Subject: Tracked toy carrier with a wired handset

Hello,

We make toys in our own works and want to add a tracked carrier that a child of six or older drives from a handset on a lead. It should look like a working expedition machine, with a cab that the child can open to seat small figures, and an open load bed. We expect to sell 50,000 a year.

It will be played with indoors, on smooth floors and on carpet, among fluff and crumbs. The carrier may be up to 340 mm long, 175 mm wide and 155 mm high over everything. The handset may be up to 165 x 75 x 60 mm. Together, with the battery, they should weigh no more than 850 g. The bed needs a floor of at least 70 x 110 mm and carries 0.2 kg. We want 15 mm of clearance under the hull.

With that load it should turn on the spot on carpet and climb a carpeted board at 15 degrees. On the level it should do at least 0.1 m/s. The child needs at least 1.2 m of free lead. No control may need more than 5 N from a thumb, and the carrier must stop when the child lets go. A track that is held fast must do no damage.

Power comes from one flat 4.5 V battery, type 3R12, 62 x 22 mm and 63 to 67 mm long. One battery should give an hour of driving. The child must be able to change it without tools.

Children will pick the carrier up by its lead, and neither end may come loose. The toy has to pass ISO 8124-1 and IEC 62115.

Our assembly benches have hand presses, screwdrivers and soldering irons, but nobody there can shim or adjust. Our repair desk has only screwdrivers, and must be able to change the lead or the complete drive.

Regards,
Product manager, toys

**Design reasoning**

**What carpet asks of the tracks**

I allow 0.55 kg for the carrier without its handset. With 0.2 kg in the bed it weighs 7.4 N. I take a fifth of that, 1.5 N, as the drag of the tracks.

On the 15 degree board it needs 7.4 x 0.26 + 1.5 = 3.4 N, or 1.7 N a track. Turning on the spot is harder. With 150 mm of track on the floor and a sideways friction of 0.7, the carpet resists with 0.7 x 7.4 x 0.15 / 4 = 0.19 N m. Tracks 132 mm apart must each push 1.5 N against that, plus their share of the drag: 2.2 N. This case sizes the drive.

**One motor or two**

One motor could drive both tracks through a clutch. On the slope it would need 2 x 0.031 = 0.062 N m at the sprockets, and it could not turn the carrier on the spot. With a small motor for each track, the switches do the steering and no clutch is needed.

The battery could ride in the hull. The levers would then need two supply wires as well as four motor wires, and the tracks would carry 100 g more. I put it in the handset, so four wires are enough.

**A chain that needs no tension**

A rubber band has to be stretched to stay on, and that pull would load every plain bearing. I use a chain of 45 polypropylene links at 12.5 mm pitch, which may hang slack on the wheel tops. Each link has two hooks that snap over the next link's bar. The price is 90 links to snap together on every toy.

A nine-toothed ABS sprocket at the rear moves the chain 112.5 mm a turn, at a pitch radius of 18.3 mm. The turn on carpet therefore needs 2.2 x 18.3 = 40 mN m a side. Guide horns run between the twin discs of the wheels with 0.7 mm to spare on each side. Horns and teeth narrow from 11 to 8.6 mm at their tips, to lead the chain back in when a turn drags it aside.

**Eighty-one to one, across the hull**

A 130-size motor gives about 1 mN m at 6,000 rpm. Three stages of 3:1 would leave less than 27 mN m, too little even for the slope. Five would give 0.05 m/s. Four give 81:1, about 50 mN m after losses, and 6,000 / 81 / 60 x 112.5 = 139 mm/s.

The motors lie across the hull, back to back, with a gear train outboard of each. Case and cover are 99.4 mm wide and fit between the hull's walls. Three equal compound gears a side run on 2 mm pins, all in the joint plane, so each bearing seat is half in the case and half in the cover.

At stall the sprocket sees about 150 mN m. The last gear's teeth carry 0.15 / 0.0075 = 20 N. With module 0.5 and 5.7 mm of face that is 20 / (5.7 x 0.5 x 0.3) = 23 MPa, which acetal takes. A face of 2 mm, as in the other stages, would see 67 MPa, about its yield.

The 3 mm half-shaft carries the track's 8.2 N some 17.5 mm outside its bearing: 144 N mm, or 54 MPa. Output gear and sprocket are pressed up to the two faces of its collar, so nobody has to measure.

**Wheels, hull and body**

Eight 40 mm road wheels and two idlers turn on five through axles of 3 mm steel, in 3.2 mm bores. Acetal caps are pressed on until the axle's end meets the floor of the cap, which leaves each wheel 0.6 mm of end play.

The hull is a tub of high-impact polystyrene (HIPS). The gearbox drops into it from above, and its shafts enter open slots. The sprocket's axis is 31 mm up and the gears reach 7.9 mm below it. With the case and the hull's floor under them, 18.5 mm of clearance remains.

The body is a second HIPS shell with 1.5 mm walls. Amber polystyrene windows are cemented in from behind, and a moulding with two seats is trapped between body and hull. The clear roof slides under four hooks and out at the rear. A hinge would need small pivots that a child can break.

Lamps and handrails are plated ABS. The aerial is soft LDPE, because it is the one piece that points at a face. At this volume every plastic piece is injection moulded, the shafts are cold headed, and the contacts are stamped.

**A switch that cannot short the battery**

Each lever rocks over two phosphor bronze leaves, one for each lead of its motor. At rest both leaves press up against bridges joined to minus. The motor is then shorted and brakes, and the battery gives no current. Tilting the lever pushes one leaf off its bridge and down onto a plus pad 2.3 mm below its nose. The contact breaks before it makes, so no lever position joins plus to minus. The leaves are also the return springs. The lever's slot stops it at 14 degrees.

Two motors at 0.35 A draw 0.7 A. Out and back, 1.5 m of 0.2 mm² wire has 0.27 ohm and loses 0.1 V for each motor. A resettable fuse for each motor sits on a small board soldered to the motors' tags. A third, in the handset, guards the supply.

With both tracks held, the battery gives each motor only about 0.65 A, which may not trip a 0.7 A fuse. In about 4 ohm of winding that still makes 0.65² x 4 = 1.7 W of heat. So a bimetal cut-out for each motor hangs under the board, in a window of the gearbox's cover. It stands 0.25 mm off the can, with heat-conducting paste between, and opens at 72 °C, give or take 5, whatever the current. Driving at its rated load, a motor takes 4.5 x 0.35 = 1.58 W and gives 0.63 W to its shaft, so 0.95 W stays as heat.

**The handset and its lead**

The 62 mm battery sets the grip's width at 66 mm. Hairpin contacts take up the 4 mm spread in battery length, and a snap cover opens without tools.

The lead is four twisted wires without a sheath. Each end has a keyed plug behind a screwed clamp. In the handset the clamp stands on the base, where three ribs take a tug to the two base screws.

**Building and repair**

The gearbox is built first: half-shafts, gears one at a time on their pins, motors, cover, a dab of paste on each can, board. It goes into the hull with six screws, and the lead is plugged in and clamped. Axles, wheels, caps and chains follow, then the seats, the glazed body, the winch drum and four body screws, and last the bumper and roof. The handset is built upside down in its shell.

For repair, four screws free the body and the seats lift out. One link in each chain is unhooked by hand. The lead unplugs, and six screws release the drive with its sprockets.

**Against the brief**

- Carrier size: met, 302.5 x 157 x 139 mm over bumper, caps and aerial.
- Handset size: met, 149 x 66 x 54 mm over catch and levers.
- Mass: about 700 g by estimate; to be weighed.
- Cab that opens: met, the roof slides off a hatch of about 71 x 108 mm.
- Bed floor: met, about 80 x 121 mm. Its 0.2 kg: met, even a 20 mm strip would see only 5 MPa, and HIPS yields at about 20. Clearance: met, 18.5 mm.
- Speed: met, 0.139 m/s at the motor's rated speed. At 0.35 A each, a fresh battery's 1 ohm and the lead leave 3.7 V, or 0.139 x (3.7 - 1.4) / (4.5 - 1.4) = 0.103 m/s. On the level a track needs only 0.75 N x 18.3 mm = 14 mN m of the 50, so it runs faster than that.
- Turn and slope with 0.2 kg: the torque is there, 50 mN m against 40 and 31. The grip of polypropylene on carpet is to be tested. So is the balance on the slope, because the middle of the bed lies 33 mm behind the last road wheels' axle.
- Free lead: met, about 1.3 m.
- Thumb force: about 3 N by estimate; to be tested.
- Stop on release: met, the leaves return the levers and short both motors.
- Held track: one stalled motor draws 0.8 A and opens its fuse, which trips at 0.7 A. With both held, the battery gives only about 0.65 A each, so the fuses may not open. The cut-outs then open at 72 + 5 = 77 °C at most, and the ABS round the cans softens at about 90 °C. The cans run hotter than the cut-outs, by the drop across the paste and the lag. Until that is worked out, this need isn't shown to be met. How the cans heat, held and driving, is to be tested.
- An hour of driving: 2,000 mAh / 0.7 A is 2.9 h on paper, but a zinc-carbon cell gives less at this drain. To be tested; if it falls short, the buyer must allow the alkaline 3LR12.
- Battery change without tools: met, by the snap cover. A child's strength at its catch is to be tested.
- Lifting by the lead, ISO 8124-1 and IEC 62115: to be tested.
- Assembly without adjustment, and repair with screwdrivers: met.

Some weak spots stay open. There is no slip clutch, so a child who forces a track by hand loads the gear teeth. They yield at about 8.2 x 67 / 23 = 24 N on the track, so the output needs a slipping coupling. Each motor's fuse is rated to hold 0.35 A, which is just the motor's rated current, so long hard driving in a warm room may open it. The motors warm it too, so it must become one that holds 0.35 A at the board's temperature, with the cut-outs to guard a stall. The shaft slots have no seals against fluff, and must get a tongue that closes them. Only friction keeps the roof from sliding out when the nose points up; it needs a click stop. The contact force on the plus pads may fall to about 0.7 N at the low end of the tolerances; whether that carries 0.8 A must be worked out. The grip is wide for a six-year-old, because it holds the battery; with the battery in the hull it could be narrower.

design.py (build123d, millimetres) builds the pieces and their assembly, and ends with product, the parts list, where each made piece names the folder of its shop programs. Part 1 of 3:

FILE: design.py
"""Wired-remote tracked toy carrier. The nose points to -x; one motor drives each track."""
import functools
import math

from build123d import *


# ---- Mouldings
WALL = 1.5
THIN_WALL = 1.2
DRAFT = 1.0
RIB_DRAFT = 0.6
SHUT_DRAFT = 3.0  # where the mould's halves shut on each other
CORNER_R, ROOT_R = 0.8, 0.4  # radii in the inside corners between walls, and at the roots of ribs and bosses
PEG_D = 3.0  # cemented pegs of the trim
PEG_HOLE_D = 3.1
PEG_FLOAT = 0.5  # of two pegs, the second stands in a slot that gives it so much each way
SCREW = (2.9, 9.5, 5.5, 2.4)  # self-tapping: thread, length, head, head height
PILOT_D, CLEAR_D, BOSS_D = 2.3, 3.2, 6.0
SMALL_SCREW = (2.2, 6.5, 4.2, 1.8)
SMALL_PILOT_D, SMALL_CLEAR_D, SMALL_BOSS_D = 1.7, 2.4, 4.4
WELL_D = 6.4
SIDES = (-1, 1)  # left, right
UP, DOWN = (0, 0, 1), (0, 0, -1)

# ---- Body
NOSE_X, TAIL_X = -142.5, 145.0
SKIRT_Z, NOSE_Z, COWL_Z, RIM_Z, DECK_Z = 58.0, 76.0, 90.0, 95.0, 115.0
COWL_X, CAB_FRONT_X, CAB_REAR_X, CAB_FOOT_X = -60.5, -45.0, 50.0, 61.5
SIDE_Y, SIDE_R, SIDE_CENTRE_Z = 77.5, 134.0, 50.0  # the side is one arc, leaning in toward the roof
BOW_X, BOW_R = -55.0, 200.0  # ahead of the doors it sweeps in toward the nose
CHANNEL_X, CHANNEL_Y, CHANNEL_DEPTH = -65.0, 22.0, 4.0
LOUVRE_X, LOUVRE_PITCH, LOUVRE_ROWS = -80.5, 8.0, 4
LOUVRE_TEETH, LOUVRE_TOOTH_PITCH = 8, 5.0
POCKET_X, POCKET_Y = -126.0, 21.3
DOOR = [(-56.5, SKIRT_Z), (9.5, SKIRT_Z), (7.5, 79.0), (-54.5, 79.0)]
DOOR_PROUD = 1.2
WINDOW = [(-53.8, 79.8), (7.0, 79.8), (4.3, 109.7), (-38.2, 109.7), (-53.0, 83.0)]
SCREEN = [(2.0, 92.5), (66.0, 92.5), (58.0, 111.5), (2.0, 111.5)]  # y, z of one light
GLAZING_PLAY, GLAZING_LAP = 0.15, 1.2
HATCH_X, HATCH_Y = (-31.5, 39.5), 54.0
HATCH_EAR_X, HATCH_EAR_Y, HATCH_EAR_RAKE = (-4.0, 9.0), 50.0, 3.0
GUIDE_Y, GUIDE_HEIGHT, HOOK_LEAD = 61.5, 1.4, (2.0, 0.8)
SILL_Y, SILL_WIDTH, SILL_HEIGHT = 66.5, 2.4, 1.4
TAIL_R = 2.5
HOOK_X, HOOK_LENGTH, HOOK_LIP_Y, HOOK_OUTER_Y = (-19.8, 30.6), 14.6, 57.3, 62.6
ROOF_STOP_X, ROOF_STOP_Y = -42.0, 5.0
BED_X, BED_Y, BED_Z = (61.0, 142.2), 61.2, 76.5
BED_RIBS, BED_RIB_PITCH = 20, 5.8
BULGE_X, BULGE_Y = 151.5, 11.0
REAR_SCREW_X, REAR_SEAT_Z = 136.0, 50.0
MID_SCREW_X, MID_SCREW_Y = -76.0, 36.0

# ---- Roof
ROOF_X, ROOF_LENGTH, ROOF_Y, ROOF_WALL, ROOF_CROWN_Y = 8.0, 97.0, 60.0, 1.5, 52.0
ROOF_PLAY, ROOF_LEAD = 0.3, (2.5, 0.6)
NAME_PLATE = (8.5, 37.0, 43.0)  # from, to, half width
RIB_PANEL = (49.5, 82.0, 47.0)
ROOF_RIBS, ROOF_RIB_PITCH = 18, 4.8

# ---- Trim
RAIL_X, RAIL_Y, RAIL_SPAN, RAIL_HEIGHT, RAIL_D = 72.5, 65.3, 67.0, 16.2, 6.8
RAIL_BENDS = (10.0, 6.0)
SEARCHLIGHT_X, SEARCHLIGHT_Y, SEARCHLIGHT_Z, SEARCHLIGHT_D = -86.0, -49.0, 98.5, 17.6
PEDESTAL_Z = 88.3
LENS_D, LENS_SEAT = 14.6, 3.4
AERIAL_X, AERIAL_Y, AERIAL_Z, AERIAL_LENGTH = -85.0, 48.0, 87.3, 52.0
AERIAL_GRIP, STAKE_HEAD = 6.0, (5.0, 1.5)
LAMP_Y, LAMP_Z, LAMP_SIZE, LAMP_PEG_PITCH = 40.5, 70.0, (22.0, 15.5, 6.5), 10.0
BUMPER_Z, BUMPER_SIZE, BUMPER_PEG_Y = 54.5, (106.0, 10.5, 8.5), 34.0
DRUM_X, DRUM_Z, DRUM_R, DRUM_Y, DRUM_TURNS = -138.0, 69.5, 10.2, 20.8, 13

# ---- Interior
FLOOR_X, FLOOR_Y = (-83.0, 64.0), 72.5
SEAT_Y = 32.8
CUSHION_Z, ARM_Z, BACK_Z = 70.5, 77.0, 96.0
SEAT_RIBS, SEAT_RIB_PITCH = 6, 3.5

# ---- Hull and running gear
HULL_Y, HULL_Z = 52.5, 18.5
HULL = [(NOSE_X + 0.3, 45.0), (-105.0, HULL_Z), (125.0, HULL_Z), (TAIL_X - 0.5, 35.0)]
HULL_PAD_Y, HULL_NOSE_R = 53.2, 14.0
TRACK_Y, TRACK_WIDTH, LINKS, LINK_PITCH = 66.0, 23.0, 45, 12.5
TREAD, KNUCKLE_R = 1.5, 2.5  # from a link's pins to the face that the wheels run on, and to the floor
LINK_WINDOW, WINDOW_Y, RUNNER_Y, KNUCKLE_Y, WING_X = 5.8, 5.9, 8.8, 9.0, 3.7
CLEAT_X, CLEAT_THICK, HORN_HEIGHT = 8.0, 1.8, 3.5
LINK_PIN_D, HOOK_BORE, HOOK_MOUTH = 2.2, 2.35, 1.55
SAG_R, SAG, RAMP_R, RAMP_OUT, FIRST_PIN = 40.0, 3.2, 10.0, 9.0, 26.7  # how the slack chain lies
WHEEL_R, WHEEL_X, WHEEL_PITCH, WHEELS = 20.0, -63.0, 44.0, 4
WHEEL_Z = WHEEL_R + TREAD + KNUCKLE_R
IDLER_R, IDLER_X, IDLER_Z = 15.5, -109.5, 32.0
SPROCKET_R, SPROCKET_X, SPROCKET_Z, SPROCKET_TEETH = 15.6, 113.0, 31.0, 9
PITCH_R = LINK_PITCH / 2 / math.sin(math.pi / SPROCKET_TEETH)
TOOTH = [(SPROCKET_R, 1.5), (17.4, 1.7), (18.7, 1.35), (19.7, 0.7)]  # radius, half thickness
HORN_Y = 5.5  # half the width of a link's guide horn, and of a sprocket's tooth
TIP_Y = 4.3  # both narrow to this at their tips, and lead the chain in when a turn drags it aside
DISC_IN, DISC_OUT, HUB_D, HUB_END = 6.2, 8.7, 9.0, -12.5  # along the axle, from the track's centre
HUB_LEAD, KNURL_BORE = 2.8, 2.96
WHEEL_MOUTH, SPROCKET_MOUTH = 0.4, 0.15  # how far the bores open at the inner end; the sprocket keeps a face for the collar
CAP_SEAT, CAP_D, CAP_BOLTS = 4.0, 9.6, 6
AXLE_D, AXLE_BORE, AXLE_PRESS_D, AXLE_END_Y, SHAFT_CHAMFER = 3.0, 3.2, 2.92, 77.0, 0.4
ROAD_XS = [WHEEL_X + k * WHEEL_PITCH for k in range(WHEELS)]
AXLES = [(IDLER_X, IDLER_Z), *((x, WHEEL_Z) for x in ROAD_XS)]

# ---- Gearbox, measured from the sprockets' axis
MODULE, PINION_TEETH, WHEEL_TEETH, SHIFT = 0.5, 10, 30, 0.3
CENTRES, STAGES, MOTOR_ANGLE = 10.1, 3, 48.5
GEAR_Y, GEAR_STEP, GEAR_FACE, GEAR_LENGTH, GEAR_PLAY = 33.6, 2.6, 2.0, 8.3, 0.25
PIN_D, PIN_LENGTH, PIN_BORE = 2.0, 12.0, 2.15  # ISO 2338
CASE_Y, CASE_WALL, CASE_DEPTH, COVER_DEPTH = 49.7, 1.4, 8.6, 11.4
MOTOR_D, MOTOR_FLATS, MOTOR_LENGTH, MOTOR_BOSS_D, MOTOR_Y = 20.1, 15.1, 25.0, 6.15, 29.9  # 130-size can
MOTOR_NOSE, MOTOR_TAIL, MOTOR_SHAFT_OUT, MOTOR_SHAFT_LENGTH, MOTOR_EDGE_R = 1.7, 2.3, 9.4, 38.0, 1.0
TERMINAL_X, TERMINAL_BACK, TERMINAL_HEIGHT = 4.0, 22.5, 4.5
GEARBOX_SCREWS = [(x, s * y) for x, y in ((-49.5, 43.0), (-12.0, 26.0), (13.6, 45.0)) for s in SIDES]
GEARBOX_DOWELS, DOWEL_HEIGHT = [(-54.0, -20.0), (-20.0, 8.0)], 9.0
DECK_X = (-58.5, -7.0)
SHAFT_Y, COLLAR_D, COLLAR_Y = 31.0, 4.0, (CASE_Y, TRACK_Y + HUB_END)
OUTPUT_HUB_D = 6.0
PINION_ROOM_D, PINION_PLAY = 7.3, 1.0  # the recess behind the pinion, which takes the motor's end play
SADDLE_YS, SADDLE_HEIGHT, HOOD_LEAD = (11.0, 26.0), 3.2, 0.6
PIN_XS = [-(STAGES - k) * CENTRES for k in range(STAGES)]
GEAR_YS = [GEAR_Y + k * GEAR_STEP for k in range(STAGES + 1)]
PIN_YS = [min(y + (GEAR_LENGTH - PIN_LENGTH) / 2, CASE_Y - 1 - PIN_LENGTH) for y in GEAR_YS[:STAGES]]
TROUGH_Y = (GEAR_Y - GEAR_PLAY, GEAR_YS[STAGES - 1] + GEAR_LENGTH + GEAR_PLAY)
MOTOR_X = PIN_XS[0] - CENTRES * math.cos(math.radians(MOTOR_ANGLE))
MOTOR_Z = CENTRES * math.sin(math.radians(MOTOR_ANGLE))

# ---- Boards, plugs, wires and their clamps
BOARD_THICK, MOTOR_BOARD, TERMINAL_SLOT = 1.6, (20.0, 30.0), (2.6, 1.0)
CUT_OUT_SIZE, CUT_OUT_LEADS, CUT_OUT_Y = (5.8, 3.9, 1.2), (11.2, 3.0, 0.2), 11.4  # under the motor board, just above each can
PLUG_PITCH, PLUG_SIZE, SOCKET_SIZE, PLUG_SEAT = 2.0, (3.8, 3.4, 6.8), (6.0, 5.0, 6.6), 1.8  # JST PH; widths are over the outer poles
PLUG_GRIP = 0.04
WIRE_D, WIRE_PITCH = 1.3, 1.4
CLAMP_PITCH, CLAMP_THICK, CLAMP_GAP = 12.4, 2.0, 1.05
HULL_CLAMP = (121.0, -16.0, 31.3)
WIRE_SLOT_X, WIRE_SLOT_WIDTH = (134.0, 141.5), 11.0  # the plug goes through it

# ---- Handset, measured from its tail toward its head
HANDSET_AT = (254.0, 139.0, 0.0)
HAND_X, HAND_LENGTH, HAND_Z, HAND_WALL = 33.0, 145.0, 28.0, 1.5
HEAD_X, HEAD_Y, HEAD_Z = 26.0, (98.0, 141.0), 48.0
NOTCH_Y, NOTCH_PITCH, NOTCHES = 14.0, 7.0, 5
BATTERY_SIZE, BATTERY_Y = (62.0, 22.0, 67.0), 1.9  # IEC 3R12, against the tail wall
LABEL = (32.0, 34.0, 32.0)  # width, length, middle
HEAD_LUG_X = 3.5
POLE_X, SCOOP_X, SCOOP_Y, PARTITION_Y = 16.0, 9.5, 82.5, 76.8  # the scoop takes a finger behind the battery
POLE_MARK = (20.0, 58.0, 7.0)  # x, y and size of the signs in the bay
CONTACT_WIDTH, CONTACT_THICK, CONTACT_R = 6.0, 0.3, 1.2
CONTACT_Y, CONTACT_Z, CONTACT_SCREW, CONTACT_TAG = 76.3, 8.2, 4.0, 8.0  # its first bend, and from there to its screw and solder hole
CONTACT_FLATS, CONTACT_BENDS = (9.6, 14.6, 0.6, 14.0, 2.0), (90.0, -90.0, -79.0, -55.0)  # foot, riser, crown, leg and tip
CONTACT_FREE = 25.0  # degrees by which the free leg stands further out: it reaches 1.5 past the shortest 3R12 (63)
BASE_Y, BASE_SCREW, BASE_SEAT_Z = 71.5, (27.4, 103.0), 16.0
BASE_RIB, SIDE_RIB_Y, SIDE_RIB_Z, CROSS_RIB_Y, CROSS_RIB_Z = 1.0, (79.5, 142.0), 13.0, 140.5, 8.0  # the base's ribs
HAND_CLAMP, WIRE_NOTCH_X = (0.0, 133.0, 9.4), 3.9
CATCH_X, CATCH_Z, CATCH_LIP = 6.0, (10.8, 13.0), (-4.0, 15.6)
LEVER_X, LEVER_Y, LEVER_Z, LEVER_SWING = 15.5, 112.0, 40.0, 14.0
STEM = (5.5, 4.0, 14.0)
TRUNNION_D, TRUNNION_LENGTH, ROCKER_X = 3.0, 1.6, 8.8
TOE_Y, TOE_D, TOE_WIDTH, LANE_X = 8.0, 1.9, 3.0, 3.8
SWITCH_BOARD, BOARD_Z, BOARD_SCREW_Y = (53.0, 45.0), 35.6, 13.0  # it is centred under the levers; z is its top
TETHER_SOCKET, SUPPLY_SOCKET = (0.0, -2.0), (-14.0, -2.0)  # under that board
LEAF_WIDTH, LEAF_THICK, LEAF_R, TONGUE_WIDTH, TAB_WIDTH = 7.0, 0.4, 1.2, 2.4, 4.0
LEAF_FLATS, LEAF_BENDS = (1.9, 3.8, 30.0, 1.5, 0.9), (-90.0, 7.5, -47.5, 60.0)  # tab, tail, blade, nose and tip
LEAF_SLOT, SLOT_AT, TOE_AT, TONGUE_AT, BRIDGE_AT = (5.0, 1.7), -4.9, 23.0, 24.5, 26.0  # from the blade's root
LEAF_FREE = 2.5  # degrees by which the free blade stands higher
BRIDGE_THICK, BRIDGE_GAP, BRIDGE_LEG, BRIDGE_PIN, BRIDGE_HOLE_D = 0.6, 3.0, 1.8, 1.0, 1.4
SCREW_HOLE_D, SOLDER_HOLE_D = 2.3, 1.2


# ---------------------------------------------------------------- plain features
def lean(height, angle=DRAFT):
    return abs(height) * math.tan(math.radians(angle))


def span(middle, size):
    return middle - size / 2, middle + size / 2


def both(half):
    return -half, half


def sided(side, a, b):
    return tuple(sorted((side * a, side * b)))


def inset(points, by):
    """An anticlockwise outline, moved inward."""
    moved = []
    for before, corner, after in zip(points[-1:] + points[:-1], points, points[1:] + points[:1]):
        a, b = (Vector(corner) - Vector(before)).normalized(), (Vector(after) - Vector(corner)).normalized()
        shift = Vector(-a.Y - b.Y, a.X + b.X) * (by / (1 + a.dot(b)))
        moved.append((corner[0] + shift.X, corner[1] + shift.Y))
    return moved


def block(x, y, z, draft=DRAFT, corner=0.0, edge=0.0):
    """A drafted block: x by y at z[0], narrowing toward z[1]."""
    way = math.copysign(1, z[1] - z[0])
    with BuildPart() as part:
        with BuildSketch(Plane((sum(x) / 2, sum(y) / 2, z[0]), x_dir=(1, 0, 0), z_dir=(0, 0, way))):
            if corner:
                RectangleRounded(x[1] - x[0], y[1] - y[0], corner)
            else:
                Rectangle(x[1] - x[0], y[1] - y[0])
        extrude(amount=abs(z[1] - z[0]), taper=draft)
        if edge:
            fillet(part.faces().sort_by(Axis.Z)[-1 if way > 0 else 0].edges(), edge)
    return part.part


def flared(x, y, z, draft=DRAFT, corner=0.0):
    """A drafted block: x by y at z[0], widening toward z[1]."""
    more = lean(z[1] - z[0], draft)
    return block((x[0] - more, x[1] + more), (y[0] - more, y[1] + more), z[::-1], draft, corner)


def corners(shape, inside=True):
    """The edges at which two faces meet in a sharp inside corner, or in an outside one."""
    first, found = {}, ShapeList()
    for face in shape.faces():
        for edge in face.edges():
            normal = face.normal_at(edge @ 0.5)
            if edge in first and first[edge].cross(normal).dot(edge % 0.5) * (1 if inside else -1) > 0.3:
                found.append(edge)
            first[edge] = normal
    return found


def sunk(shape, radius):
    """A recess's cutter, rounded along its floor and up its corners."""
    with BuildPart() as part:
        add(shape)
        fillet(part.edges() - part.faces().sort_by(Axis.Z)[-1].edges(), radius)
    return part.part


def post(at, d, length, way=UP, draft=0.0):
    """A round post, d across at its start; a negative draft widens it."""
    plane = Plane(at, z_dir=way)
    if draft:
        return Solid.make_cone(d / 2, d / 2 - lean(length, draft), length, plane)
    return Solid.make_cylinder(d / 2, length, plane)


def peg_hole(at, length, way, along, slotted):
    """A round hole that places a piece by its first peg, or a slot that takes the second."""
    with BuildPart() as hole:
        with BuildSketch(Plane(at, x_dir=along, z_dir=way)):
            if slotted:
                SlotCenterToCenter(2 * PEG_FLOAT, PEG_HOLE_D)
            else:
                Circle(PEG_HOLE_D / 2)
        extrude(amount=length)
    return hole.part


def along_y(points, y):
    """An outline in x, z, drawn through y."""
    with BuildPart() as part:
        with BuildSketch(Plane.XZ.offset(-y[0])):
            Polygon(*points, align=None)
        extrude(amount=y[1] - y[0], dir=(0, 1, 0))
    return part.part


def along_x(points, x):
    """An outline in y, z, drawn through x."""
    with BuildPart() as part:
        with BuildSketch(Plane.YZ.offset(x[0])):
            Polygon(*points, align=None)
        extrude(amount=x[1] - x[0], dir=(1, 0, 0))
    return part.part


def turned(points):
    """An outline in radius, z, turned about Z."""
    with BuildPart() as part:
        with BuildSketch(Plane.XZ):
            Polygon(*points, align=None)
        revolve(axis=Axis.Z)
    return part.part


def fold_starts(flats, bends, thick, radius, base):
    """Where each flat of a bent strip begins, on its underside; flat number base ends at the origin."""
    starts = [Location()]
    for flat, bend in zip(flats, bends):
        centre = radius + thick if bend > 0 else -radius
        starts.append(starts[-1] * Pos(flat, centre) * Rot(0, 0, bend) * Pos(0, -centre))
    home = (starts[base] * Pos(flats[base], 0)).inverse()
    return [home * start for start in starts]


def folded(flats, bends, thick, radius, base, width):
    """A strip that runs along Y, with bends across it."""
    starts = fold_starts(flats, bends, thick, radius, base)
    under, over = ([[(start * Pos(x, z)).position for x in (0, flat)] for start, flat in zip(starts, flats)] for z in (0, thick))
    with BuildPart() as strip:
        with BuildSketch(Plane.YZ):
            with BuildLine():
                for face in (under, over):
                    lines = [Line(*ends) for ends in face]
                    for line, following in zip(lines, lines[1:]):
                        TangentArc(line @ 1, following @ 0, tangent=line % 1)
                for end in (0, -1):
                    Line(under[end][end], over[end][end])
            make_face()
        extrude(amount=width / 2, both=True)
    return strip.part


def clamp_seat(at, floor_z, turn):
    """Two screw posts, with the saddle between them on which the wires are squeezed."""
    with BuildPart() as seat:
        for side in SIDES:
            add(post((side * CLAMP_PITCH / 2, 0, 0), SMALL_BOSS_D + 0.2, at[2] - floor_z, DOWN, -DRAFT))
        add(flared(both(CLAMP_PITCH / 2), both(0.7), (-CLAMP_GAP, floor_z - at[2]), RIB_DRAFT))
        for side in SIDES:
            add(post((side * CLAMP_PITCH / 2, 0, 0), SMALL_PILOT_D, 7.5, DOWN), mode=Mode.SUBTRACT)
    return Pos(at) * Rot(0, 0, turn) * seat.part


# ---------------------------------------------------------------- body
def bonnet_z(x):
    return NOSE_Z + (x - NOSE_X) * (COWL_Z - NOSE_Z) / (COWL_X - NOSE_X)


def side_section(x, by):
    """The right side's arc, moved inward, with all that lies left of it."""
    radius, centre_y, top = SIDE_R - by, SIDE_Y - SIDE_R, DECK_Z + 6
    top_y = centre_y + math.sqrt(radius**2 - (top - SIDE_CENTRE_Z) ** 2)
    with BuildSketch(Plane.YZ.offset(x)) as section:
        with BuildLine():
            RadiusArc((centre_y + radius, SIDE_CENTRE_Z), (top_y, top), -radius)
            Polyline((top_y, top), (-90, top), (-90, SIDE_CENTRE_Z), (centre_y + radius, SIDE_CENTRE_Z))
        make_face()
    return section.sketch


def flank(by, x):
    """The straight part of the right side."""
    with BuildPart() as part:
        extrude(side_section(x[0], by), amount=x[1] - x[0], dir=(1, 0, 0))
    return part.part


def body_outline(by):
    low = SKIRT_Z - 6
    outline = [(NOSE_X - lean(6), low), (TAIL_X + lean(6), low), (TAIL_X - lean(RIM_Z - SKIRT_Z), RIM_Z), (CAB_FOOT_X, RIM_Z),
               (CAB_REAR_X, DECK_Z), (CAB_FRONT_X, DECK_Z), (COWL_X, COWL_Z), (NOSE_X + lean(NOSE_Z - SKIRT_Z), NOSE_Z)]
    return inset(outline, by)


@functools.cache
def body_form(by=0.0, recess_by=None):
    """The body as one solid with its skin moved inward: 0 is the outside, WALL the room."""
    grow = by if recess_by is None else recess_by
    pocket = flared((NOSE_X - 8, POCKET_X + grow), both(POCKET_Y + grow), (SKIRT_Z + WALL - grow, COWL_Z - 6), DRAFT, CORNER_R + grow if by else 0)
    bed = flared((BED_X[0] - grow, BED_X[1] + 1.5 * grow), both(BED_Y + grow), (BED_Z - grow, RIM_Z + 6))
    bay = flared((TAIL_X - 8, BULGE_X - 2.8 + 1.5 * grow), both(BULGE_Y - 2.8 + 1.5 * grow), (BED_Z - grow, RIM_Z + 6))
    channel_floor = [(x, bonnet_z(x) - CHANNEL_DEPTH - grow) for x in (NOSE_X - 10, COWL_X)]
    with BuildPart() as channel:
        add(flared((NOSE_X - 8, CHANNEL_X + grow), both(CHANNEL_Y + grow), (NOSE_Z - 10, COWL_Z + 0.4)))
        add(along_y([*channel_floor, (COWL_X, RIM_Z), (NOSE_X - 10, RIM_Z)], both(40)), mode=Mode.INTERSECT)
    with BuildPart() as form:
        add(flank(by, (BOW_X, BULGE_X + 5)))
        revolve(side_section(BOW_X, by), Axis((BOW_X, SIDE_Y - BOW_R, 0), UP), 80)
        mirror(about=Plane.XZ, mode=Mode.INTERSECT)
        add(along_y(body_outline(by), both(SIDE_Y + 5)), mode=Mode.INTERSECT)
        fillet(form.faces().sort_by(Axis.X)[-1].edges().filter_by(GeomType.LINE, reverse=True), TAIL_R - by)
        add(block((TAIL_X - 6, BULGE_X - by), both(BULGE_Y - by), (SKIRT_Z - 3, RIM_Z - by)))
        add(sunk(channel.part, CORNER_R + grow), mode=Mode.SUBTRACT)
        for recess, radius in ((pocket, ROOT_R), (bed, CORNER_R), (bay, CORNER_R)):
            add(recess if by else sunk(recess, radius), mode=Mode.SUBTRACT)
        well_z = REAR_SEAT_Z + WALL - grow
        add(post((REAR_SCREW_X, 0, well_z), WELL_D + 1.6 * grow, BED_Z + 1 - well_z, UP, -DRAFT), mode=Mode.SUBTRACT)
    return form.part


def window_cutter(side):
    return along_y(WINDOW, sided(side, 56, SIDE_Y + 5))


def screen_light(side, by=0.0):
    return [(side * y, z) for y, z in inset(SCREEN, by)]


def screen_cutter(side):
    return along_x(screen_light(side), (COWL_X - 2, CAB_FRONT_X + 1))


def lamp_hole(y, ahead=1.0):
    return peg_hole((NOSE_X - ahead, y, LAMP_Z), ahead + WALL + 1.5, (1, 0, 0), (0, 1, 0), abs(y) > LAMP_Y)


def hook_notch(x, side, top):
    """The gap in the deck through which the core comes up to form a roof hook."""
    return block(span(x, HOOK_LENGTH + 1), sided(side, HATCH_Y - 1, ROOF_Y + ROOF_PLAY), (DECK_Z - 4, top), 0)


LAMP_PEG_YS = [side * LAMP_Y + k * LAMP_PEG_PITCH / 2 for side in SIDES for k in SIDES]
HOOK_Z = DECK_Z + ROOF_WALL + ROOF_PLAY
FLOOR_TOP_Z = SKIRT_Z + THIN_WALL


def louvres():
    """Rows across the bonnet's channel, each a bar with a comb of teeth behind it."""
    with BuildPart() as row:
        add(block((-1.8, 0), both(LOUVRE_TEETH * LOUVRE_TOOTH_PITCH / 2 - 0.6), (-0.8, 1.5), 6))
        with GridLocations(0, LOUVRE_TOOTH_PITCH, 1, LOUVRE_TEETH):
            add(block((-1, 3.4), both(1.4), (-0.6, 1.8), 10))
    return [Pos(x, 0, bonnet_z(x) - CHANNEL_DEPTH) * row.part for x in (LOUVRE_X - k * LOUVRE_PITCH for k in range(LOUVRE_ROWS))]


def floor_boards():
    """Ribs along the bed; the middle ones stop short of the screw's well."""
    ys = [(k - (BED_RIBS - 1) / 2) * BED_RIB_PITCH for k in range(BED_RIBS)]
    return [block((BED_X[0] + 1.5, REAR_SCREW_X - 6 if abs(y) < WELL_D else BED_X[1] - 1.5), span(y, 3.2), (BED_Z - 0.3, BED_Z + 0.8), 20) for y in ys]


def make_body():
    with BuildPart() as door:
        add(flank(-DOOR_PROUD, (-60, 15)))
        add(flank(WALL / 2, (-62, 17)), mode=Mode.SUBTRACT)
        add(along_y(DOOR, (60, SIDE_Y + 5)), mode=Mode.INTERSECT)
    with BuildPart() as hook:
        add(flared(both(HOOK_LENGTH / 2), (HOOK_LIP_Y, HOOK_OUTER_Y), (HOOK_Z + WALL, DECK_Z - 4.5)))
        add(block(both(HOOK_LENGTH), (HOOK_LIP_Y - 3, ROOF_Y + ROOF_PLAY), (DECK_Z - 6, HOOK_Z), 0), mode=Mode.SUBTRACT)
        for end in SIDES:
            mouth = [(HOOK_LENGTH / 2 - HOOK_LEAD[0], HOOK_Z), (HOOK_LENGTH / 2 + HOOK_LEAD[0], HOOK_Z), (HOOK_LENGTH / 2 + HOOK_LEAD[0], HOOK_Z + 2 * HOOK_LEAD[1])]
            add(along_y([(end * x, z) for x, z in mouth], (HOOK_LIP_Y - 3, ROOF_Y + ROOF_PLAY)), mode=Mode.SUBTRACT)
        add(flank(WALL / 2, both(HOOK_LENGTH)).split(Plane.XY.offset(DECK_Z), Keep.BOTTOM), mode=Mode.SUBTRACT)
    with BuildPart() as guide:  # a low rail along the deck's edge keeps the roof square over its whole way
        add(block((CAB_FRONT_X + 0.1, CAB_REAR_X - 0.1), (ROOF_Y + ROOF_PLAY, GUIDE_Y), (DECK_Z - 1.7, DECK_Z + GUIDE_HEIGHT), 0))
    sill = flared((COWL_X - SILL_WIDTH, COWL_X + 0.8), both(SILL_Y), (COWL_Z + SILL_HEIGHT - 0.5, bonnet_z(COWL_X - SILL_WIDTH) - 0.5), 8)
    with BuildPart() as hatch:
        add(block(HATCH_X, both(HATCH_Y), (DECK_Z - WALL - 0.5, DECK_Z + 1), 0))
        for side in SIDES:
            with BuildSketch(Plane.XY.offset(DECK_Z)):
                Polygon(*((x + end * rake, side * y) for end, x in zip(SIDES, HATCH_EAR_X) for rake, y in ((0, HATCH_EAR_Y), (HATCH_EAR_RAKE, HATCH_Y))[::end]), align=None)
            extrude(amount=4, both=True, mode=Mode.SUBTRACT)
            add([hook_notch(x, side, DECK_Z + 1) for x in HOOK_X])
    roof_stop = block((CAB_FRONT_X + 0.4, ROOF_STOP_X), both(ROOF_STOP_Y), (DECK_Z - 0.5, DECK_Z + 2.9), RIB_DRAFT)
    seats = [post((SEARCHLIGHT_X, SEARCHLIGHT_Y, PEDESTAL_Z), 8.6, PEDESTAL_Z - bonnet_z(SEARCHLIGHT_X) + 1, DOWN, -5),
             post((AERIAL_X, AERIAL_Y, AERIAL_Z), 6.4, AERIAL_Z - bonnet_z(AERIAL_X) + 1, DOWN, -5),
             post((AERIAL_X, AERIAL_Y, AERIAL_Z - AERIAL_GRIP), 5.6, AERIAL_GRIP - 2.3, UP, -DRAFT)]
    holes = [post((SEARCHLIGHT_X, SEARCHLIGHT_Y, PEDESTAL_Z), PEG_HOLE_D, 8, DOWN), post((AERIAL_X, AERIAL_Y, AERIAL_Z), PEG_HOLE_D, 8, DOWN),
             post((DRUM_X, 0, SKIRT_Z - 1), CLEAR_D, WALL + 2), post((REAR_SCREW_X, 0, REAR_SEAT_Z - 1), CLEAR_D, WALL + 2),
             *(peg_hole((x, side * RAIL_Y, RIM_Z + 1), WALL + 2, DOWN, (1, 0, 0), x > RAIL_X) for x in (RAIL_X, RAIL_X + RAIL_SPAN) for side in SIDES)]
    bosses = []
    for side in SIDES:  # a screw boss, and a rib that holds the interior's rear edge down
        at, height = (MID_SCREW_X, side * MID_SCREW_Y, FLOOR_TOP_Z), bonnet_z(MID_SCREW_X) - FLOOR_TOP_Z
        bosses += [post(at, BOSS_D, height - 0.8, UP, -RIB_DRAFT),
                   flared((BED_X[0] - 0.5, BED_X[0] + 6), span(side * (HULL_Y - 1), 1.1), (FLOOR_TOP_Z + 0.1, BED_Z - 1), RIB_DRAFT)]
        holes.append(post(at, PILOT_D, height - 3, UP, RIB_DRAFT))
    with BuildPart() as room:  # its corners are rounded down to the skirt
        add(body_form(WALL))
        fillet([edge for edge in corners(room.part, inside=False) if edge.center().Z > SKIRT_Z + 1], CORNER_R)
    with BuildPart() as body:
        add(body_form())
        split(bisect_by=Plane.XY.offset(SKIRT_Z))
        add(post((REAR_SCREW_X, 0, REAR_SEAT_Z), WELL_D + 1.6 * WALL, SKIRT_Z - REAR_SEAT_Z + 1, UP, -DRAFT))
        add(post((REAR_SCREW_X, 0, REAR_SEAT_Z + WALL), WELL_D, BED_Z - REAR_SEAT_Z, UP, -DRAFT), mode=Mode.SUBTRACT)
        add(room.part, mode=Mode.SUBTRACT)
        add(bosses)
        fillet([edge for edge in corners(body.part) if any(boss.is_inside(edge @ 0.5) for boss in bosses)], ROOT_R)
        add([door.part, door.part.mirror(Plane.XZ)])
        add([hatch.part, *(cutter(side) for cutter in (window_cutter, screen_cutter) for side in SIDES)], mode=Mode.SUBTRACT)
        add([*(Pos(x, 0, 0) * Rot(0, 0, turn) * hook.part for x in HOOK_X for turn in (0, 180)), guide.part, guide.part.mirror(Plane.XZ)])
        add([roof_stop, sill, *seats, *louvres(), *floor_boards()])
        add([*holes, *(lamp_hole(y) for y in LAMP_PEG_YS)], mode=Mode.SUBTRACT)
    return body.part


def side_pane():
    """The right pane: a shallow tray that fills the window, with a flange behind the wall."""
    reach, across = (-62, 15), (50, SIDE_Y + 5)
    with BuildPart() as flange:
        add(flank(WALL + 0.03, reach))
        add(along_y(inset(WINDOW, -GLAZING_LAP), across), mode=Mode.INTERSECT)
    with BuildPart() as hollow:
        add(flank(0.3 + THIN_WALL, reach))
        add(along_y(inset(WINDOW, GLAZING_PLAY + THIN_WALL), across), mode=Mode.INTERSECT)
    with BuildPart() as pane:
        add(flank(0.3, reach))
        add(along_y(inset(WINDOW, GLAZING_PLAY), across), mode=Mode.INTERSECT)
        add(flange.part)
        add(flank(WALL + 1.2, reach), mode=Mode.SUBTRACT)
        add(hollow.part, mode=Mode.SUBTRACT)
    return pane.part


def make_right_window():
    return side_pane()


def make_left_window():
    with BuildPart() as pane:
        add(side_pane())
        mirror(about=Plane.XZ, mode=Mode.REPLACE)
    return pane.part


def behind_screen(depth, y=SIDE_Y, reach=40.0):
    """All that lies deeper than this behind the windscreen's slope."""
    up = Vector(CAB_FRONT_X - COWL_X, DECK_Z - COWL_Z).normalized()
    back = Vector(up.Y, -up.X)
    foot = Vector(COWL_X, COWL_Z) + back * depth
    corners = [foot - up * reach, foot - up * reach + back * 2 * reach, foot + up * 2 * reach + back * 2 * reach, foot + up * 2 * reach]
    return along_y([(p.X, p.Y) for p in corners], both(y))


def make_windscreen():
    reach = (COWL_X - 2, CAB_FRONT_X + 6)
    frame = inset(SCREEN, -GLAZING_LAP)[1:3]
    with BuildPart() as flange:
        add(along_x([*frame, *((-y, z) for y, z in frame[::-1])], reach))
        add(behind_screen(WALL + 0.03), mode=Mode.INTERSECT)
    with BuildPart() as hollows:
        add([along_x(screen_light(side, GLAZING_PLAY + THIN_WALL), reach) for side in SIDES])
        add(behind_screen(0.3 + THIN_WALL), mode=Mode.INTERSECT)
    with BuildPart() as screen:
        add([along_x(screen_light(side, GLAZING_PLAY), reach) for side in SIDES])
        add(behind_screen(0.3), mode=Mode.INTERSECT)
        add(flange.part)
        add(behind_screen(WALL + 1.1), mode=Mode.SUBTRACT)
        add(hollows.part, mode=Mode.SUBTRACT)
    return screen.part


def make_roof():
    top = 2 * ROOF_WALL
    half = [(ROOF_CROWN_Y - ROOF_WALL - 0.3, ROOF_WALL), (ROOF_CROWN_Y - ROOF_WALL, 0), (ROOF_Y, 0), (ROOF_Y - 0.1, ROOF_WALL),
            (ROOF_CROWN_Y + 0.3, ROOF_WALL), (ROOF_CROWN_Y, top)]
    with BuildPart() as roof:
        with BuildSketch(Plane.YZ):
            Polygon(*half, *((-y, z) for y, z in half[::-1]), align=None)
        extrude(amount=ROOF_LENGTH, dir=(1, 0, 0))
        add(block((ROOF_LENGTH - 3, ROOF_LENGTH + 1), both(ROOF_STOP_Y + 1), (0, top + 1), 0), mode=Mode.SUBTRACT)
        # the flanges lead in at both ends, sideways and under the hooks
        run, drop = ROOF_LEAD
        for x, inward in ((0, 1), (ROOF_LENGTH, -1)):
            for side in SIDES:
                add(along_y([(x - inward * run, ROOF_WALL - 2 * drop), (x + inward * run, ROOF_WALL), (x - inward * run, ROOF_WALL)], sided(side, HOOK_LIP_Y - 1, ROOF_Y + 1)), mode=Mode.SUBTRACT)
                with BuildSketch():
                    with Locations((x, side * ROOF_Y)):
                        RegularPolygon(run, 4)
                extrude(amount=top, mode=Mode.SUBTRACT)
        # beaded frames of the name plate and of the ribbed panel
        with BuildSketch(Plane.XY.offset(top)):
            for (start, end, y), corner in ((NAME_PLATE, 6), (RIB_PANEL, 2)):
                with Locations(((start + end) / 2, 0)):
                    RectangleRounded(end - start, 2 * y, corner)
                    RectangleRounded(end - start - 2.4, 2 * y - 2.4, corner - 1.2, mode=Mode.SUBTRACT)
        extrude(amount=0.5)
        rib = block((RIB_PANEL[0] + 3.2, RIB_PANEL[1] - 3.2), both(2), (top - 0.2, top + 1), 45)
        with GridLocations(0, ROOF_RIB_PITCH, 1, ROOF_RIBS):
            add(rib)
    return roof.part


def seat_form(side, by=0.0):
    """One bucket seat with its skin moved inward."""
    y, low = side * SEAT_Y, SKIRT_Z + (-0.5 if by else 0.5)
    corner, edge = 3.8 - by, max(1.6 - by, THIN_WALL / 2)
    with BuildPart() as seat:
        add(block((-15.8 + by, 0.8 - by), span(y, 40 - 2 * by), (low, BACK_Z - by), 2.5, corner, edge))
        add(block((-42 + by, -8), span(y, 35 - 2 * by), (low, CUSHION_Z - by), 2.5, corner, edge))
        for k in SIDES:
            add(block((-37 + by, -6), span(y + k * 15.3, 8.2 - 2 * by), (low, ARM_Z - by), 2.5, corner - 0.8, edge))
    return seat.part


def make_interior():
    with BuildPart() as interior:
        add(block(FLOOR_X, both(FLOOR_Y), (SKIRT_Z, FLOOR_TOP_Z), DRAFT, 6))
        add([seat_form(side) for side in SIDES])
        fillet(corners(interior.part), THIN_WALL / 2)
        for side in SIDES:
            add(seat_form(side, THIN_WALL), mode=Mode.SUBTRACT)
            add([block((-36, -23), span(side * SEAT_Y + (k - (SEAT_RIBS - 1) / 2) * SEAT_RIB_PITCH, 2.3), (CUSHION_Z - 0.2, CUSHION_Z + 0.7), 25)
                 for k in range(SEAT_RIBS)])
            add(post((MID_SCREW_X, side * MID_SCREW_Y, SKIRT_Z - 1), CLEAR_D, 4), mode=Mode.SUBTRACT)
    return interior.part


# ---------------------------------------------------------------- trim
def make_handrail():
    with BuildPart() as rail:
        with BuildLine(Plane.XZ) as path:
            FilletPolyline((0, 0.6), (0, RAIL_HEIGHT), (RAIL_SPAN, RAIL_HEIGHT), (RAIL_SPAN, 0.6), radius=RAIL_BENDS)
        with BuildSketch(Plane.XY.offset(0.6)):
            Circle(RAIL_D / 2)
            with GridLocations(0, RAIL_D + 0.2, 1, 2):  # a flute along each side
                Circle(1.7, mode=Mode.SUBTRACT)
        sweep(path=path.line)
        for x in (0, RAIL_SPAN):
            add(Pos(x, 0, 0) * turned([(0, -3.6), (PEG_D / 2 - 0.4, -3.6), (PEG_D / 2, -3.2), (PEG_D / 2, 0), (4.0, 0), (4.0, 0.9), (3.6, 1.3), (0, 1.4)]))
    return rail.part


def make_searchlight():
    """Its beam runs along +Z; the stem points to -X."""
    r, stem = SEARCHLIGHT_D / 2, SEARCHLIGHT_Z - PEDESTAL_Z
    with BuildPart() as lamp:
        add(turned([(0, -9.4), (1.4, -9.2), (2, -7.8), (5.4, -7.5), (6.2, -6.6), (6.4, -4.4), (r - 0.9, -4.2), (r - 0.2, -3.4), (r, 0),
                    (r - 0.05, 1.6), (r - 0.3, 1.7), (r - 0.36, 4.3), (r - 0.6, 4.8), (0, 4.8)]))
        add(post((-r + 1, 0, 0), 5.4, stem - r + 1, (-1, 0, 0)))
        add(post((-stem, 0, 0), PEG_D, 4.5, (-1, 0, 0)))
        add(turned([(0, -5.9), (4.4, -5.8), (4.8, -2.8), (6.6, -2.4), (6.8, LENS_SEAT), (LENS_D / 2 + 0.05, LENS_SEAT), (LENS_D / 2 + 0.1, 5), (0, 5)]),
            mode=Mode.SUBTRACT)
    return lamp.part


def make_lens():
    with BuildPart() as lens:
        with BuildSketch(Plane.XZ):
            with BuildLine():
                Polyline((0, 2.4), (0, 0), (LENS_D / 2, 0), (LENS_D / 2 - 0.03, 1.2))
                TangentArc((0, 2.4), (LENS_D / 2 - 0.03, 1.2), tangent=(1, 0))
            make_face()
        revolve(axis=Axis.Z)
    return lens.part


def trim_box(size, pegs, peg_length):
    """A box that is open toward the nose, with pegs that stand out of it; its face looks along +Z."""
    x, y, depth = size[0] / 2, size[1] / 2, size[2]
    with BuildPart() as box:
        add(block(both(x), both(y), (0, depth), 2, 2, 0.9))
        add(block(both(x - THIN_WALL), both(y - THIN_WALL), (0, depth - WALL), 2, 1, THIN_WALL / 2), mode=Mode.SUBTRACT)
        for peg_x in pegs:
            add(post((peg_x, 0, 0), PEG_D, depth - 1, UP, -DRAFT))
            add(Pos(peg_x, 0, 0) * turned([(0, -peg_length), (PEG_D / 2 - 0.4, -peg_length), (PEG_D / 2, 0.4 - peg_length), (PEG_D / 2, 0), (0, 0)]))
        fillet(corners(box.part), ROOT_R)
    return box.part


def make_headlamp():
    with BuildPart() as lamp:
        add(trim_box(LAMP_SIZE, both(LAMP_PEG_PITCH / 2), 3.5))
        with GridLocations(2.6, 0, 7, 1):  # fluted glass
            add(block(both(1.0), both(5.6), (LAMP_SIZE[2] - 0.1, LAMP_SIZE[2] + 0.4), 45))
    return lamp.part


def make_bumper():
    with BuildPart() as bumper:
        add(trim_box(BUMPER_SIZE, both(BUMPER_PEG_Y), 3.5))
        with GridLocations(22, 0, 3, 1):  # stiffening webs
            add(flared(both(0.5), both(BUMPER_SIZE[1] / 2 - 0.9), (0.5, BUMPER_SIZE[2] - 1)))
        fillet([edge for edge in corners(bumper.part) if edge.center().Z > 1], ROOT_R)
    return bumper.part


def drum_bore(side):
    """The hollow in one end of the drum, which stops short of the screw's well."""
    with BuildPart() as bore:
        add(post((0, side * (DRUM_Y + 0.01), 0), 2 * DRUM_R - 5.4, DRUM_Y - 0.9, (0, -side, 0), DRAFT))
        add(post((0, 0, -DRUM_R), WELL_D + 3.4, 2 * DRUM_R), mode=Mode.SUBTRACT)
    return bore.part


def make_winch_drum():
    flange, seat = 1.9, SKIRT_Z + WALL - DRUM_Z
    pitch, root = 2 * (DRUM_Y - flange) / DRUM_TURNS, DRUM_R - 1.1
    with BuildPart() as drum:
        with BuildSketch():
            with BuildLine():
                Polyline((root, flange - DRUM_Y), (DRUM_R, flange - 0.4 - DRUM_Y), (DRUM_R, -DRUM_Y), (0, -DRUM_Y), (0, DRUM_Y), (DRUM_R, DRUM_Y),
                         (DRUM_R, DRUM_Y - flange + 0.4), (root, DRUM_Y - flange))
                for k in range(DRUM_TURNS):  # the turns of rope
                    y = flange - DRUM_Y + k * pitch
                    ThreePointArc((root, y), (DRUM_R - 0.3, y + pitch / 2), (root, y + pitch))
            make_face()
        revolve(axis=Axis.Y)
        add(post((0, 0, seat), 8, 2.5, UP, -3))
        split(bisect_by=Plane.XY.offset(seat))
        add([drum_bore(side) for side in SIDES], mode=Mode.SUBTRACT)
        add(post((0, 0, seat + WALL), WELL_D, 2 * DRUM_R, UP, -DRAFT), mode=Mode.SUBTRACT)
        add(post((0, 0, seat - 1), CLEAR_D, 4), mode=Mode.SUBTRACT)
    return drum.part


def aerial_rod(peg_length):
    with BuildPart() as rod:
        add(turned([(0, -peg_length), (PEG_D / 2, -peg_length), (PEG_D / 2, 0), (2.3, 0), (2.3, 1), (1.4, 3.5), (0.9, AERIAL_LENGTH - 2), (0, AERIAL_LENGTH - 2)]))
        with Locations((0, 0, AERIAL_LENGTH - 2)):
            Sphere(2)
    return rod.part


def make_aerial():
    """Its peg is heat-staked under the bonnet"""
    d, height = STAKE_HEAD
    with BuildPart() as aerial:
        add(aerial_rod(AERIAL_GRIP))
        add(post((0, 0, -AERIAL_GRIP), d, height, DOWN, 15))
    return aerial.part


# ---------------------------------------------------------------- hull and running gear
@functools.cache
def hull_form(by=0.0):
    """The tub with its skin moved inward; it runs on above the rim."""
    top = SKIRT_Z + 6
    outline = [(NOSE_X - 0.14, top), *HULL, (TAIL_X + 0.13, top)]
    with BuildPart() as form:
        add(along_y(inset(outline, by), both(HULL_Y + 2)))
        fillet(form.edges().filter_by(Axis.Y).sort_by_distance((HULL[0][0], 0, HULL[0][1]))[0], HULL_NOSE_R - by)
        add(flared((NOSE_X - 5, TAIL_X + 5), both(HULL_Y - lean(SKIRT_Z - HULL_Z + 1) - by), (HULL_Z - 1, top + 1)), mode=Mode.INTERSECT)
    return form.part


def hull_well(side, grow=0.0):
    """The well through which a body screw is driven from below."""
    depth = SKIRT_Z - WALL + grow
    return post((MID_SCREW_X, side * MID_SCREW_Y, depth), WELL_D + 1.6 * grow, depth - HULL_Z + (-0.5 if grow == WALL else 1), DOWN, -DRAFT)


def axle_hole(x, z, side):
    return post((x, side * (HULL_Y - 4), z), AXLE_BORE, 6, (0, side, 0))


def bumper_hole(side, ahead=1.0):
    return peg_hole((NOSE_X - ahead, side * BUMPER_PEG_Y, BUMPER_Z), ahead + WALL + 1.5, (1, 0, 0), (0, 1, 0), side > 0)


def shaft_slot(side):
    """The half-shaft drops into this slot with the gearbox."""
    return flared(span(SPROCKET_X, COLLAR_D + 0.4), sided(side, HULL_Y - 4, HULL_Y + 2), (SPROCKET_Z - COLLAR_D / 2 - 0.2, SKIRT_Z + 1))


def make_hull():
    """All inside the tub is."""
    floor = HULL_Z + WALL
    with BuildPart() as fittings:
        add(post((DRUM_X, 0, SKIRT_Z), BOSS_D + 0.4, 22, DOWN, -DRAFT))
        add(post((REAR_SCREW_X, 0, REAR_SEAT_Z), BOSS_D, 28, DOWN, -DRAFT))
        for x, y in GEARBOX_SCREWS:
            add(post((SPROCKET_X + x, y, SPROCKET_Z - CASE_WALL), BOSS_D, 11, DOWN, -DRAFT))
        add(clamp_seat(HULL_CLAMP, floor - 0.5, 90))
        for x in ROAD_XS[:-1]:  # cross ribs between the axles
            add(block(span(x + WHEEL_PITCH / 2, 1.2), both(HULL_Y), (floor - 0.5, floor + 5)))
        add(hull_form(WALL / 2), mode=Mode.INTERSECT)
    with BuildPart() as hull:
        add(hull_form())
        split(bisect_by=Plane.XY.offset(SKIRT_Z), keep=Keep.BOTTOM)
        add(hull_form(WALL), mode=Mode.SUBTRACT)
        fillet(corners(hull.part), CORNER_R)
        add([fittings.part, *(hull_well(side, WALL) for side in SIDES)])
        fillet(corners(hull.part), ROOT_R)
        for side in SIDES:
            add(hull_well(side), mode=Mode.SUBTRACT)
            add(post((MID_SCREW_X, side * MID_SCREW_Y, SKIRT_Z + 1), CLEAR_D, 4, DOWN), mode=Mode.SUBTRACT)
            add([post((x, side * HULL_PAD_Y, z), HUB_D - 1, 2, (0, -side, 0), -5) for x, z in (*AXLES, (SPROCKET_X, SPROCKET_Z))])  # pads for the hubs
            add([*(axle_hole(x, z, side) for x, z in AXLES), shaft_slot(side), bumper_hole(side)], mode=Mode.SUBTRACT)
        add(post((DRUM_X, 0, SKIRT_Z), PILOT_D, 13, DOWN, RIB_DRAFT), mode=Mode.SUBTRACT)
        add(post((REAR_SCREW_X, 0, REAR_SEAT_Z), PILOT_D, 19, DOWN, RIB_DRAFT), mode=Mode.SUBTRACT)
        for x, y in GEARBOX_SCREWS:
            add(post((SPROCKET_X + x, y, SPROCKET_Z - CASE_WALL), PILOT_D, 9 if x < 0 else 7.5, DOWN, RIB_DRAFT), mode=Mode.SUBTRACT)
        add(block(WIRE_SLOT_X, span(HULL_CLAMP[1], WIRE_SLOT_WIDTH), (floor, SKIRT_Z), 0), mode=Mode.SUBTRACT)
    return hull.part

def wheel_face(radius):
    """The outer disc from the cap's seat to its rim, as radius, z."""
    return [(3.0, CAP_SEAT), (3.1, DISC_OUT + 0.4), (radius - 8, DISC_OUT + 0.4), (radius - 0.5, DISC_OUT), (radius - 0.05, DISC_OUT - 0.5), (radius, DISC_IN)]


def wheel_slots(radius, count):
    """The ring of radial slots in a wheel's face."""
    with BuildPart() as slots:
        with PolarLocations(0, count):
            add(flared((0.65 * radius, radius - 1.9), both(0.9), (DISC_OUT - 1.1, DISC_OUT + 1), 10))
    return slots.part


def hub_bore(d, mouth):
    """A straight seat with a long lead-in at each end, as radius, z."""
    return [(d / 2 + mouth, HUB_END), (d / 2, HUB_END + HUB_LEAD), (d / 2, CAP_SEAT - HUB_LEAD), (d / 2 + 0.15, CAP_SEAT)]


def twin_wheel(radius, slots):
    """Two discs on a hub; the links' horns run between them."""
    with BuildPart() as wheel:
        add(turned([*hub_bore(AXLE_BORE, WHEEL_MOUTH), *wheel_face(radius), (HUB_D / 2, DISC_IN - 0.4), (HUB_D / 2, 0.4 - DISC_IN), (radius, -DISC_IN),
                    (radius - 0.08, -DISC_OUT), (radius - 1.5, -DISC_OUT), (radius - 1.8, -DISC_IN - 1.4), (3.6, -DISC_IN - 1.2), (3.4, HUB_END)]))
        add(wheel_slots(radius, slots), mode=Mode.SUBTRACT)
    return wheel.part


def make_road_wheel():
    return twin_wheel(WHEEL_R, 16)


def make_idler():
    return twin_wheel(IDLER_R, 12)


def tooth_side(radius):
    """Half the width of a sprocket's tooth at this radius."""
    return HORN_Y + (TIP_Y - HORN_Y) * (radius - SPROCKET_R) / (TOOTH[-1][0] - SPROCKET_R)


def make_sprocket():
    """Its teeth stand in the links' windows; the links lie on its disc and on the ends of its spokes."""
    root, tip = 13, TOOTH[-1][0]
    with BuildPart() as tooth:
        with BuildSketch(Plane.XY.offset(DISC_IN).reverse()):
            Polygon((root, -0.8), *((r, -half) for r, half in TOOTH), *TOOTH[::-1], (root, 0.8), align=None)
        extrude(amount=2 * DISC_IN, taper=RIB_DRAFT)
        add(along_y([(r, side * tooth_side(r)) for side in SIDES for r in (root, tip)[::-side]], both(LINK_WINDOW)), mode=Mode.INTERSECT)
        with BuildSketch(Plane.XY.offset(DISC_IN + 0.5).reverse()):
            Polygon((3.6, -0.85), (11, -1.0), (SPROCKET_R - 0.1, -1.6), (SPROCKET_R, 0), (SPROCKET_R - 0.1, 1.6), (11, 1.0), (3.6, 0.85), align=None)
        extrude(amount=DISC_IN + 0.5 + DISC_OUT, taper=RIB_DRAFT)
    with BuildPart() as sprocket:
        add(turned([*hub_bore(KNURL_BORE, SPROCKET_MOUTH), *wheel_face(SPROCKET_R), (HUB_D / 2, DISC_IN), (HUB_D / 2 - 0.3, HUB_END)]))
        with PolarLocations(0, SPROCKET_TEETH):
            add(tooth.part)
        add(wheel_slots(SPROCKET_R, 12), mode=Mode.SUBTRACT)
    return sprocket.part


CAP_END, CAP_FLANGE = CAP_SEAT + 0.3, DISC_OUT + 0.7


def make_hub_cap():
    """It is pressed on until the shaft's end meets the floor of its bore."""
    bore, floor, top = AXLE_PRESS_D / 2, AXLE_END_Y - TRACK_Y, CAP_FLANGE + 1.2
    with BuildPart() as cap:
        add(turned([(0, floor), (bore - 0.35, floor), (bore, floor - 0.35), (bore, CAP_END + 0.3), (bore + 0.3, CAP_END), (2.7, CAP_END), (2.8, CAP_FLANGE),
                    (CAP_D / 2, CAP_FLANGE), (CAP_D / 2 - 0.1, top), (2.3, top), (2.1, top + 1.2), (1.3, top + 1.8), (0, top + 1.9)]))
        with PolarLocations(CAP_D / 2 - 0.4, CAP_BOLTS):
            add(turned([(0, CAP_FLANGE), (1.1, CAP_FLANGE), (1.0, top + 1.2), (0.6, top + 1.6), (0, top + 1.6)]))
    return cap.part


def make_track_link():
    """Its bar lies on the Y axis, and its two hooks snap over the ends of the next link's bar. Z points away from the wheels."""
    edge, end = TRACK_WIDTH / 2, LINK_PITCH - TREAD - 0.3
    with BuildPart() as hook:
        with BuildSketch(Plane.XZ.offset(-KNUCKLE_Y)):
            with Locations((LINK_PITCH, 0)):
                Circle(KNUCKLE_R)
        extrude(amount=KNUCKLE_Y - edge)
        add(along_y([(WING_X, -1), (LINK_PITCH, -1), (LINK_PITCH, 1), (WING_X, 1)], (KNUCKLE_Y, edge)))
        add(post((LINK_PITCH, 0, 0), HOOK_BORE, edge + 1, (0, 1, 0)), mode=Mode.SUBTRACT)
        lips = [(HOOK_MOUTH / 2, 0), (HOOK_MOUTH / 2, -1.3), (HOOK_MOUTH / 2 + 0.8, -KNUCKLE_R - 0.2)]
        add(along_y([(LINK_PITCH + side * x, z) for side in SIDES for x, z in lips[::side]], (0, edge + 1)), mode=Mode.SUBTRACT)
    foot, tip = -TREAD, -TREAD - HORN_HEIGHT
    with BuildPart() as horn:
        add(block(span(CLEAT_X, CLEAT_THICK), both(edge), (foot, tip), 6))
        add(along_x([(-TIP_Y, tip), (TIP_Y, tip), (HORN_Y, foot), (-HORN_Y, foot)], (0, LINK_PITCH)), mode=Mode.INTERSECT)
    with BuildPart() as link:
        add(block((0, end), both(RUNNER_Y), (-TREAD, 0.4), 0))
        add(block((WING_X, LINK_PITCH - KNUCKLE_R), both(KNUCKLE_Y), (-1, 0.4), 0))
        add(block((-1, LINK_WINDOW), both(WINDOW_Y), both(KNUCKLE_R), 0), mode=Mode.SUBTRACT)
        add(post((0, -RUNNER_Y, 0), 2 * TREAD, 2 * RUNNER_Y, (0, 1, 0)))
        add(post((0, -edge, 0), LINK_PIN_D, TRACK_WIDTH, (0, 1, 0)))
        add([hook.part, hook.part.mirror(Plane.XZ)])
        add(block(span(CLEAT_X, CLEAT_THICK), both(edge), (0, KNUCKLE_R), 5))
        add(horn.part)
    return link.part


@functools.cache
def track_line():
    """The line of the links' pins in x, z, anticlockwise from under the sprocket: arcs round the wheels and in the sags, and their tangents."""
    over_wheel, over_idler = (math.hypot(r + TREAD, LINK_PITCH / 2) for r in (WHEEL_R, IDLER_R))
    circles = [(SPROCKET_X, SPROCKET_Z, PITCH_R)]
    for x, sag in zip(ROAD_XS[-2::-1], (SAG / 2, SAG, SAG)):
        circles += [(x + WHEEL_PITCH / 2, WHEEL_Z + over_wheel - sag + SAG_R, -SAG_R), (x, WHEEL_Z, over_wheel)]
    circles += [(ROAD_XS[0] - WHEEL_PITCH / 3, WHEEL_Z + over_wheel - SAG / 3 + SAG_R, -SAG_R), (IDLER_X, IDLER_Z, over_idler),
                (ROAD_XS[0] - RAMP_OUT, KNUCKLE_R + RAMP_R, RAMP_R), (ROAD_XS[-1] + RAMP_OUT, KNUCKLE_R + RAMP_R, RAMP_R)]
    leaves = [math.atan2(b[1] - a[1], b[0] - a[0]) - math.acos((a[2] - b[2]) / math.dist(a[:2], b[:2])) for a, b in zip(circles, circles[1:] + circles[:1])]
    arcs, edges = [], []
    for (x, z, r), first, last in zip(circles, leaves[-1:] + leaves[:-1], leaves):
        turn = (last - first + 1) % math.tau - 1
        arcs.append([Vector(x + r * math.cos(a), z + r * math.sin(a)) for a in (first, first + turn / 2, last)])
    for arc, following in zip(arcs, arcs[1:] + arcs[:1]):
        edges += [Edge.make_three_point_arc(*arc), Edge.make_line(arc[-1], following[0])]
    return Wire(edges)


@functools.cache
def link_places():
    """Even chords along the line; the little that they lack of the pitch lies in the hooks' play."""
    line, chord = track_line(), LINK_PITCH
    for _ in range(3):
        run, pins = FIRST_PIN, [line @ (FIRST_PIN / line.length)]
        for _ in range(LINKS):
            step = chord
            for _ in range(4):
                step += chord - (line @ ((run + step) / line.length % 1) - pins[-1]).length
            run += step
            pins.append(line @ (run / line.length % 1))
        chord -= (run - FIRST_PIN - line.length) / LINKS
    return [Plane((a.X, 0, a.Y), x_dir=(b.X - a.X, 0, b.Y - a.Y), z_dir=(b.Y - a.Y, 0, a.X - b.X)) for a, b in zip(pins, pins[1:])]


def sprocket_turn():
    """The angle about Y at which a tooth stands in the first link's window."""
    window = link_places()[0].from_local_coords(((TREAD + LINK_WINDOW) / 2, 0, 0))
    return math.degrees(math.atan2(SPROCKET_Z - window.Z, window.X - SPROCKET_X))


def shaft_outline(length, collar=None):
    r, c = AXLE_D / 2, SHAFT_CHAMFER
    step = [(r, collar[0]), (COLLAR_D / 2 - 0.2, collar[0]), (COLLAR_D / 2, collar[0] + 0.2),
            (COLLAR_D / 2, collar[1] - 0.2), (COLLAR_D / 2 - 0.2, collar[1]), (r, collar[1])] if collar else []
    return [(0, 0), (r - c, 0), (r, c), *step, (r, length - c), (r - c, length), (0, length)]


AXLE = shaft_outline(2 * AXLE_END_Y)
HALF_SHAFT = shaft_outline(AXLE_END_Y - SHAFT_Y, [y - SHAFT_Y for y in COLLAR_Y])


def make_axle():
    """Knurled under both hub caps"""
    with BuildPart() as axle:
        add(turned(AXLE))
    return axle.part


def make_half_shaft():
    """Output gear and sprocket are pressed on knurls, up to the two faces of its collar"""
    with BuildPart() as shaft:
        add(turned(HALF_SHAFT))
    return shaft.part


# ---------------------------------------------------------------- gearbox
def gear_outline(teeth, shift, addendum=1.0, phase=0.0):
    """Involute teeth of 20 degrees, each flank one arc."""
    angle, pitch_r = math.radians(20), MODULE * teeth / 2
    base, root, tip = pitch_r * math.cos(angle), pitch_r - MODULE * (1.25 - shift), pitch_r + MODULE * (addendum + shift)

    def involute(a):
        return math.tan(a) - a

    def point(tooth, side, r):
        half = (math.pi / 2 + 2 * shift * math.tan(angle) - 0.04) / teeth + involute(angle) - involute(math.acos(min(base / r, 1)))
        a = math.radians(phase) + tooth * math.tau / teeth + side * half
        return r * math.cos(a), r * math.sin(a)

    middle = (base + tip) / 2
    with BuildSketch() as outline:
        with BuildLine():
            for k in range(teeth):
                ThreePointArc(*(point(k, -1, r) for r in (base, middle, tip)))
                Line(point(k, -1, tip), point(k, 1, tip))
                ThreePointArc(*(point(k, 1, r) for r in (tip, middle, base)))
                Polyline(point(k, 1, base), point(k, 1, root), point(k + 1, -1, root), point(k + 1, -1, base))
        make_face()
    return outline.sketch


def small_teeth(phase=0.0):
    return gear_outline(PINION_TEETH, SHIFT, phase=phase)


def large_teeth():
    return gear_outline(WHEEL_TEETH, -SHIFT, 1.1)
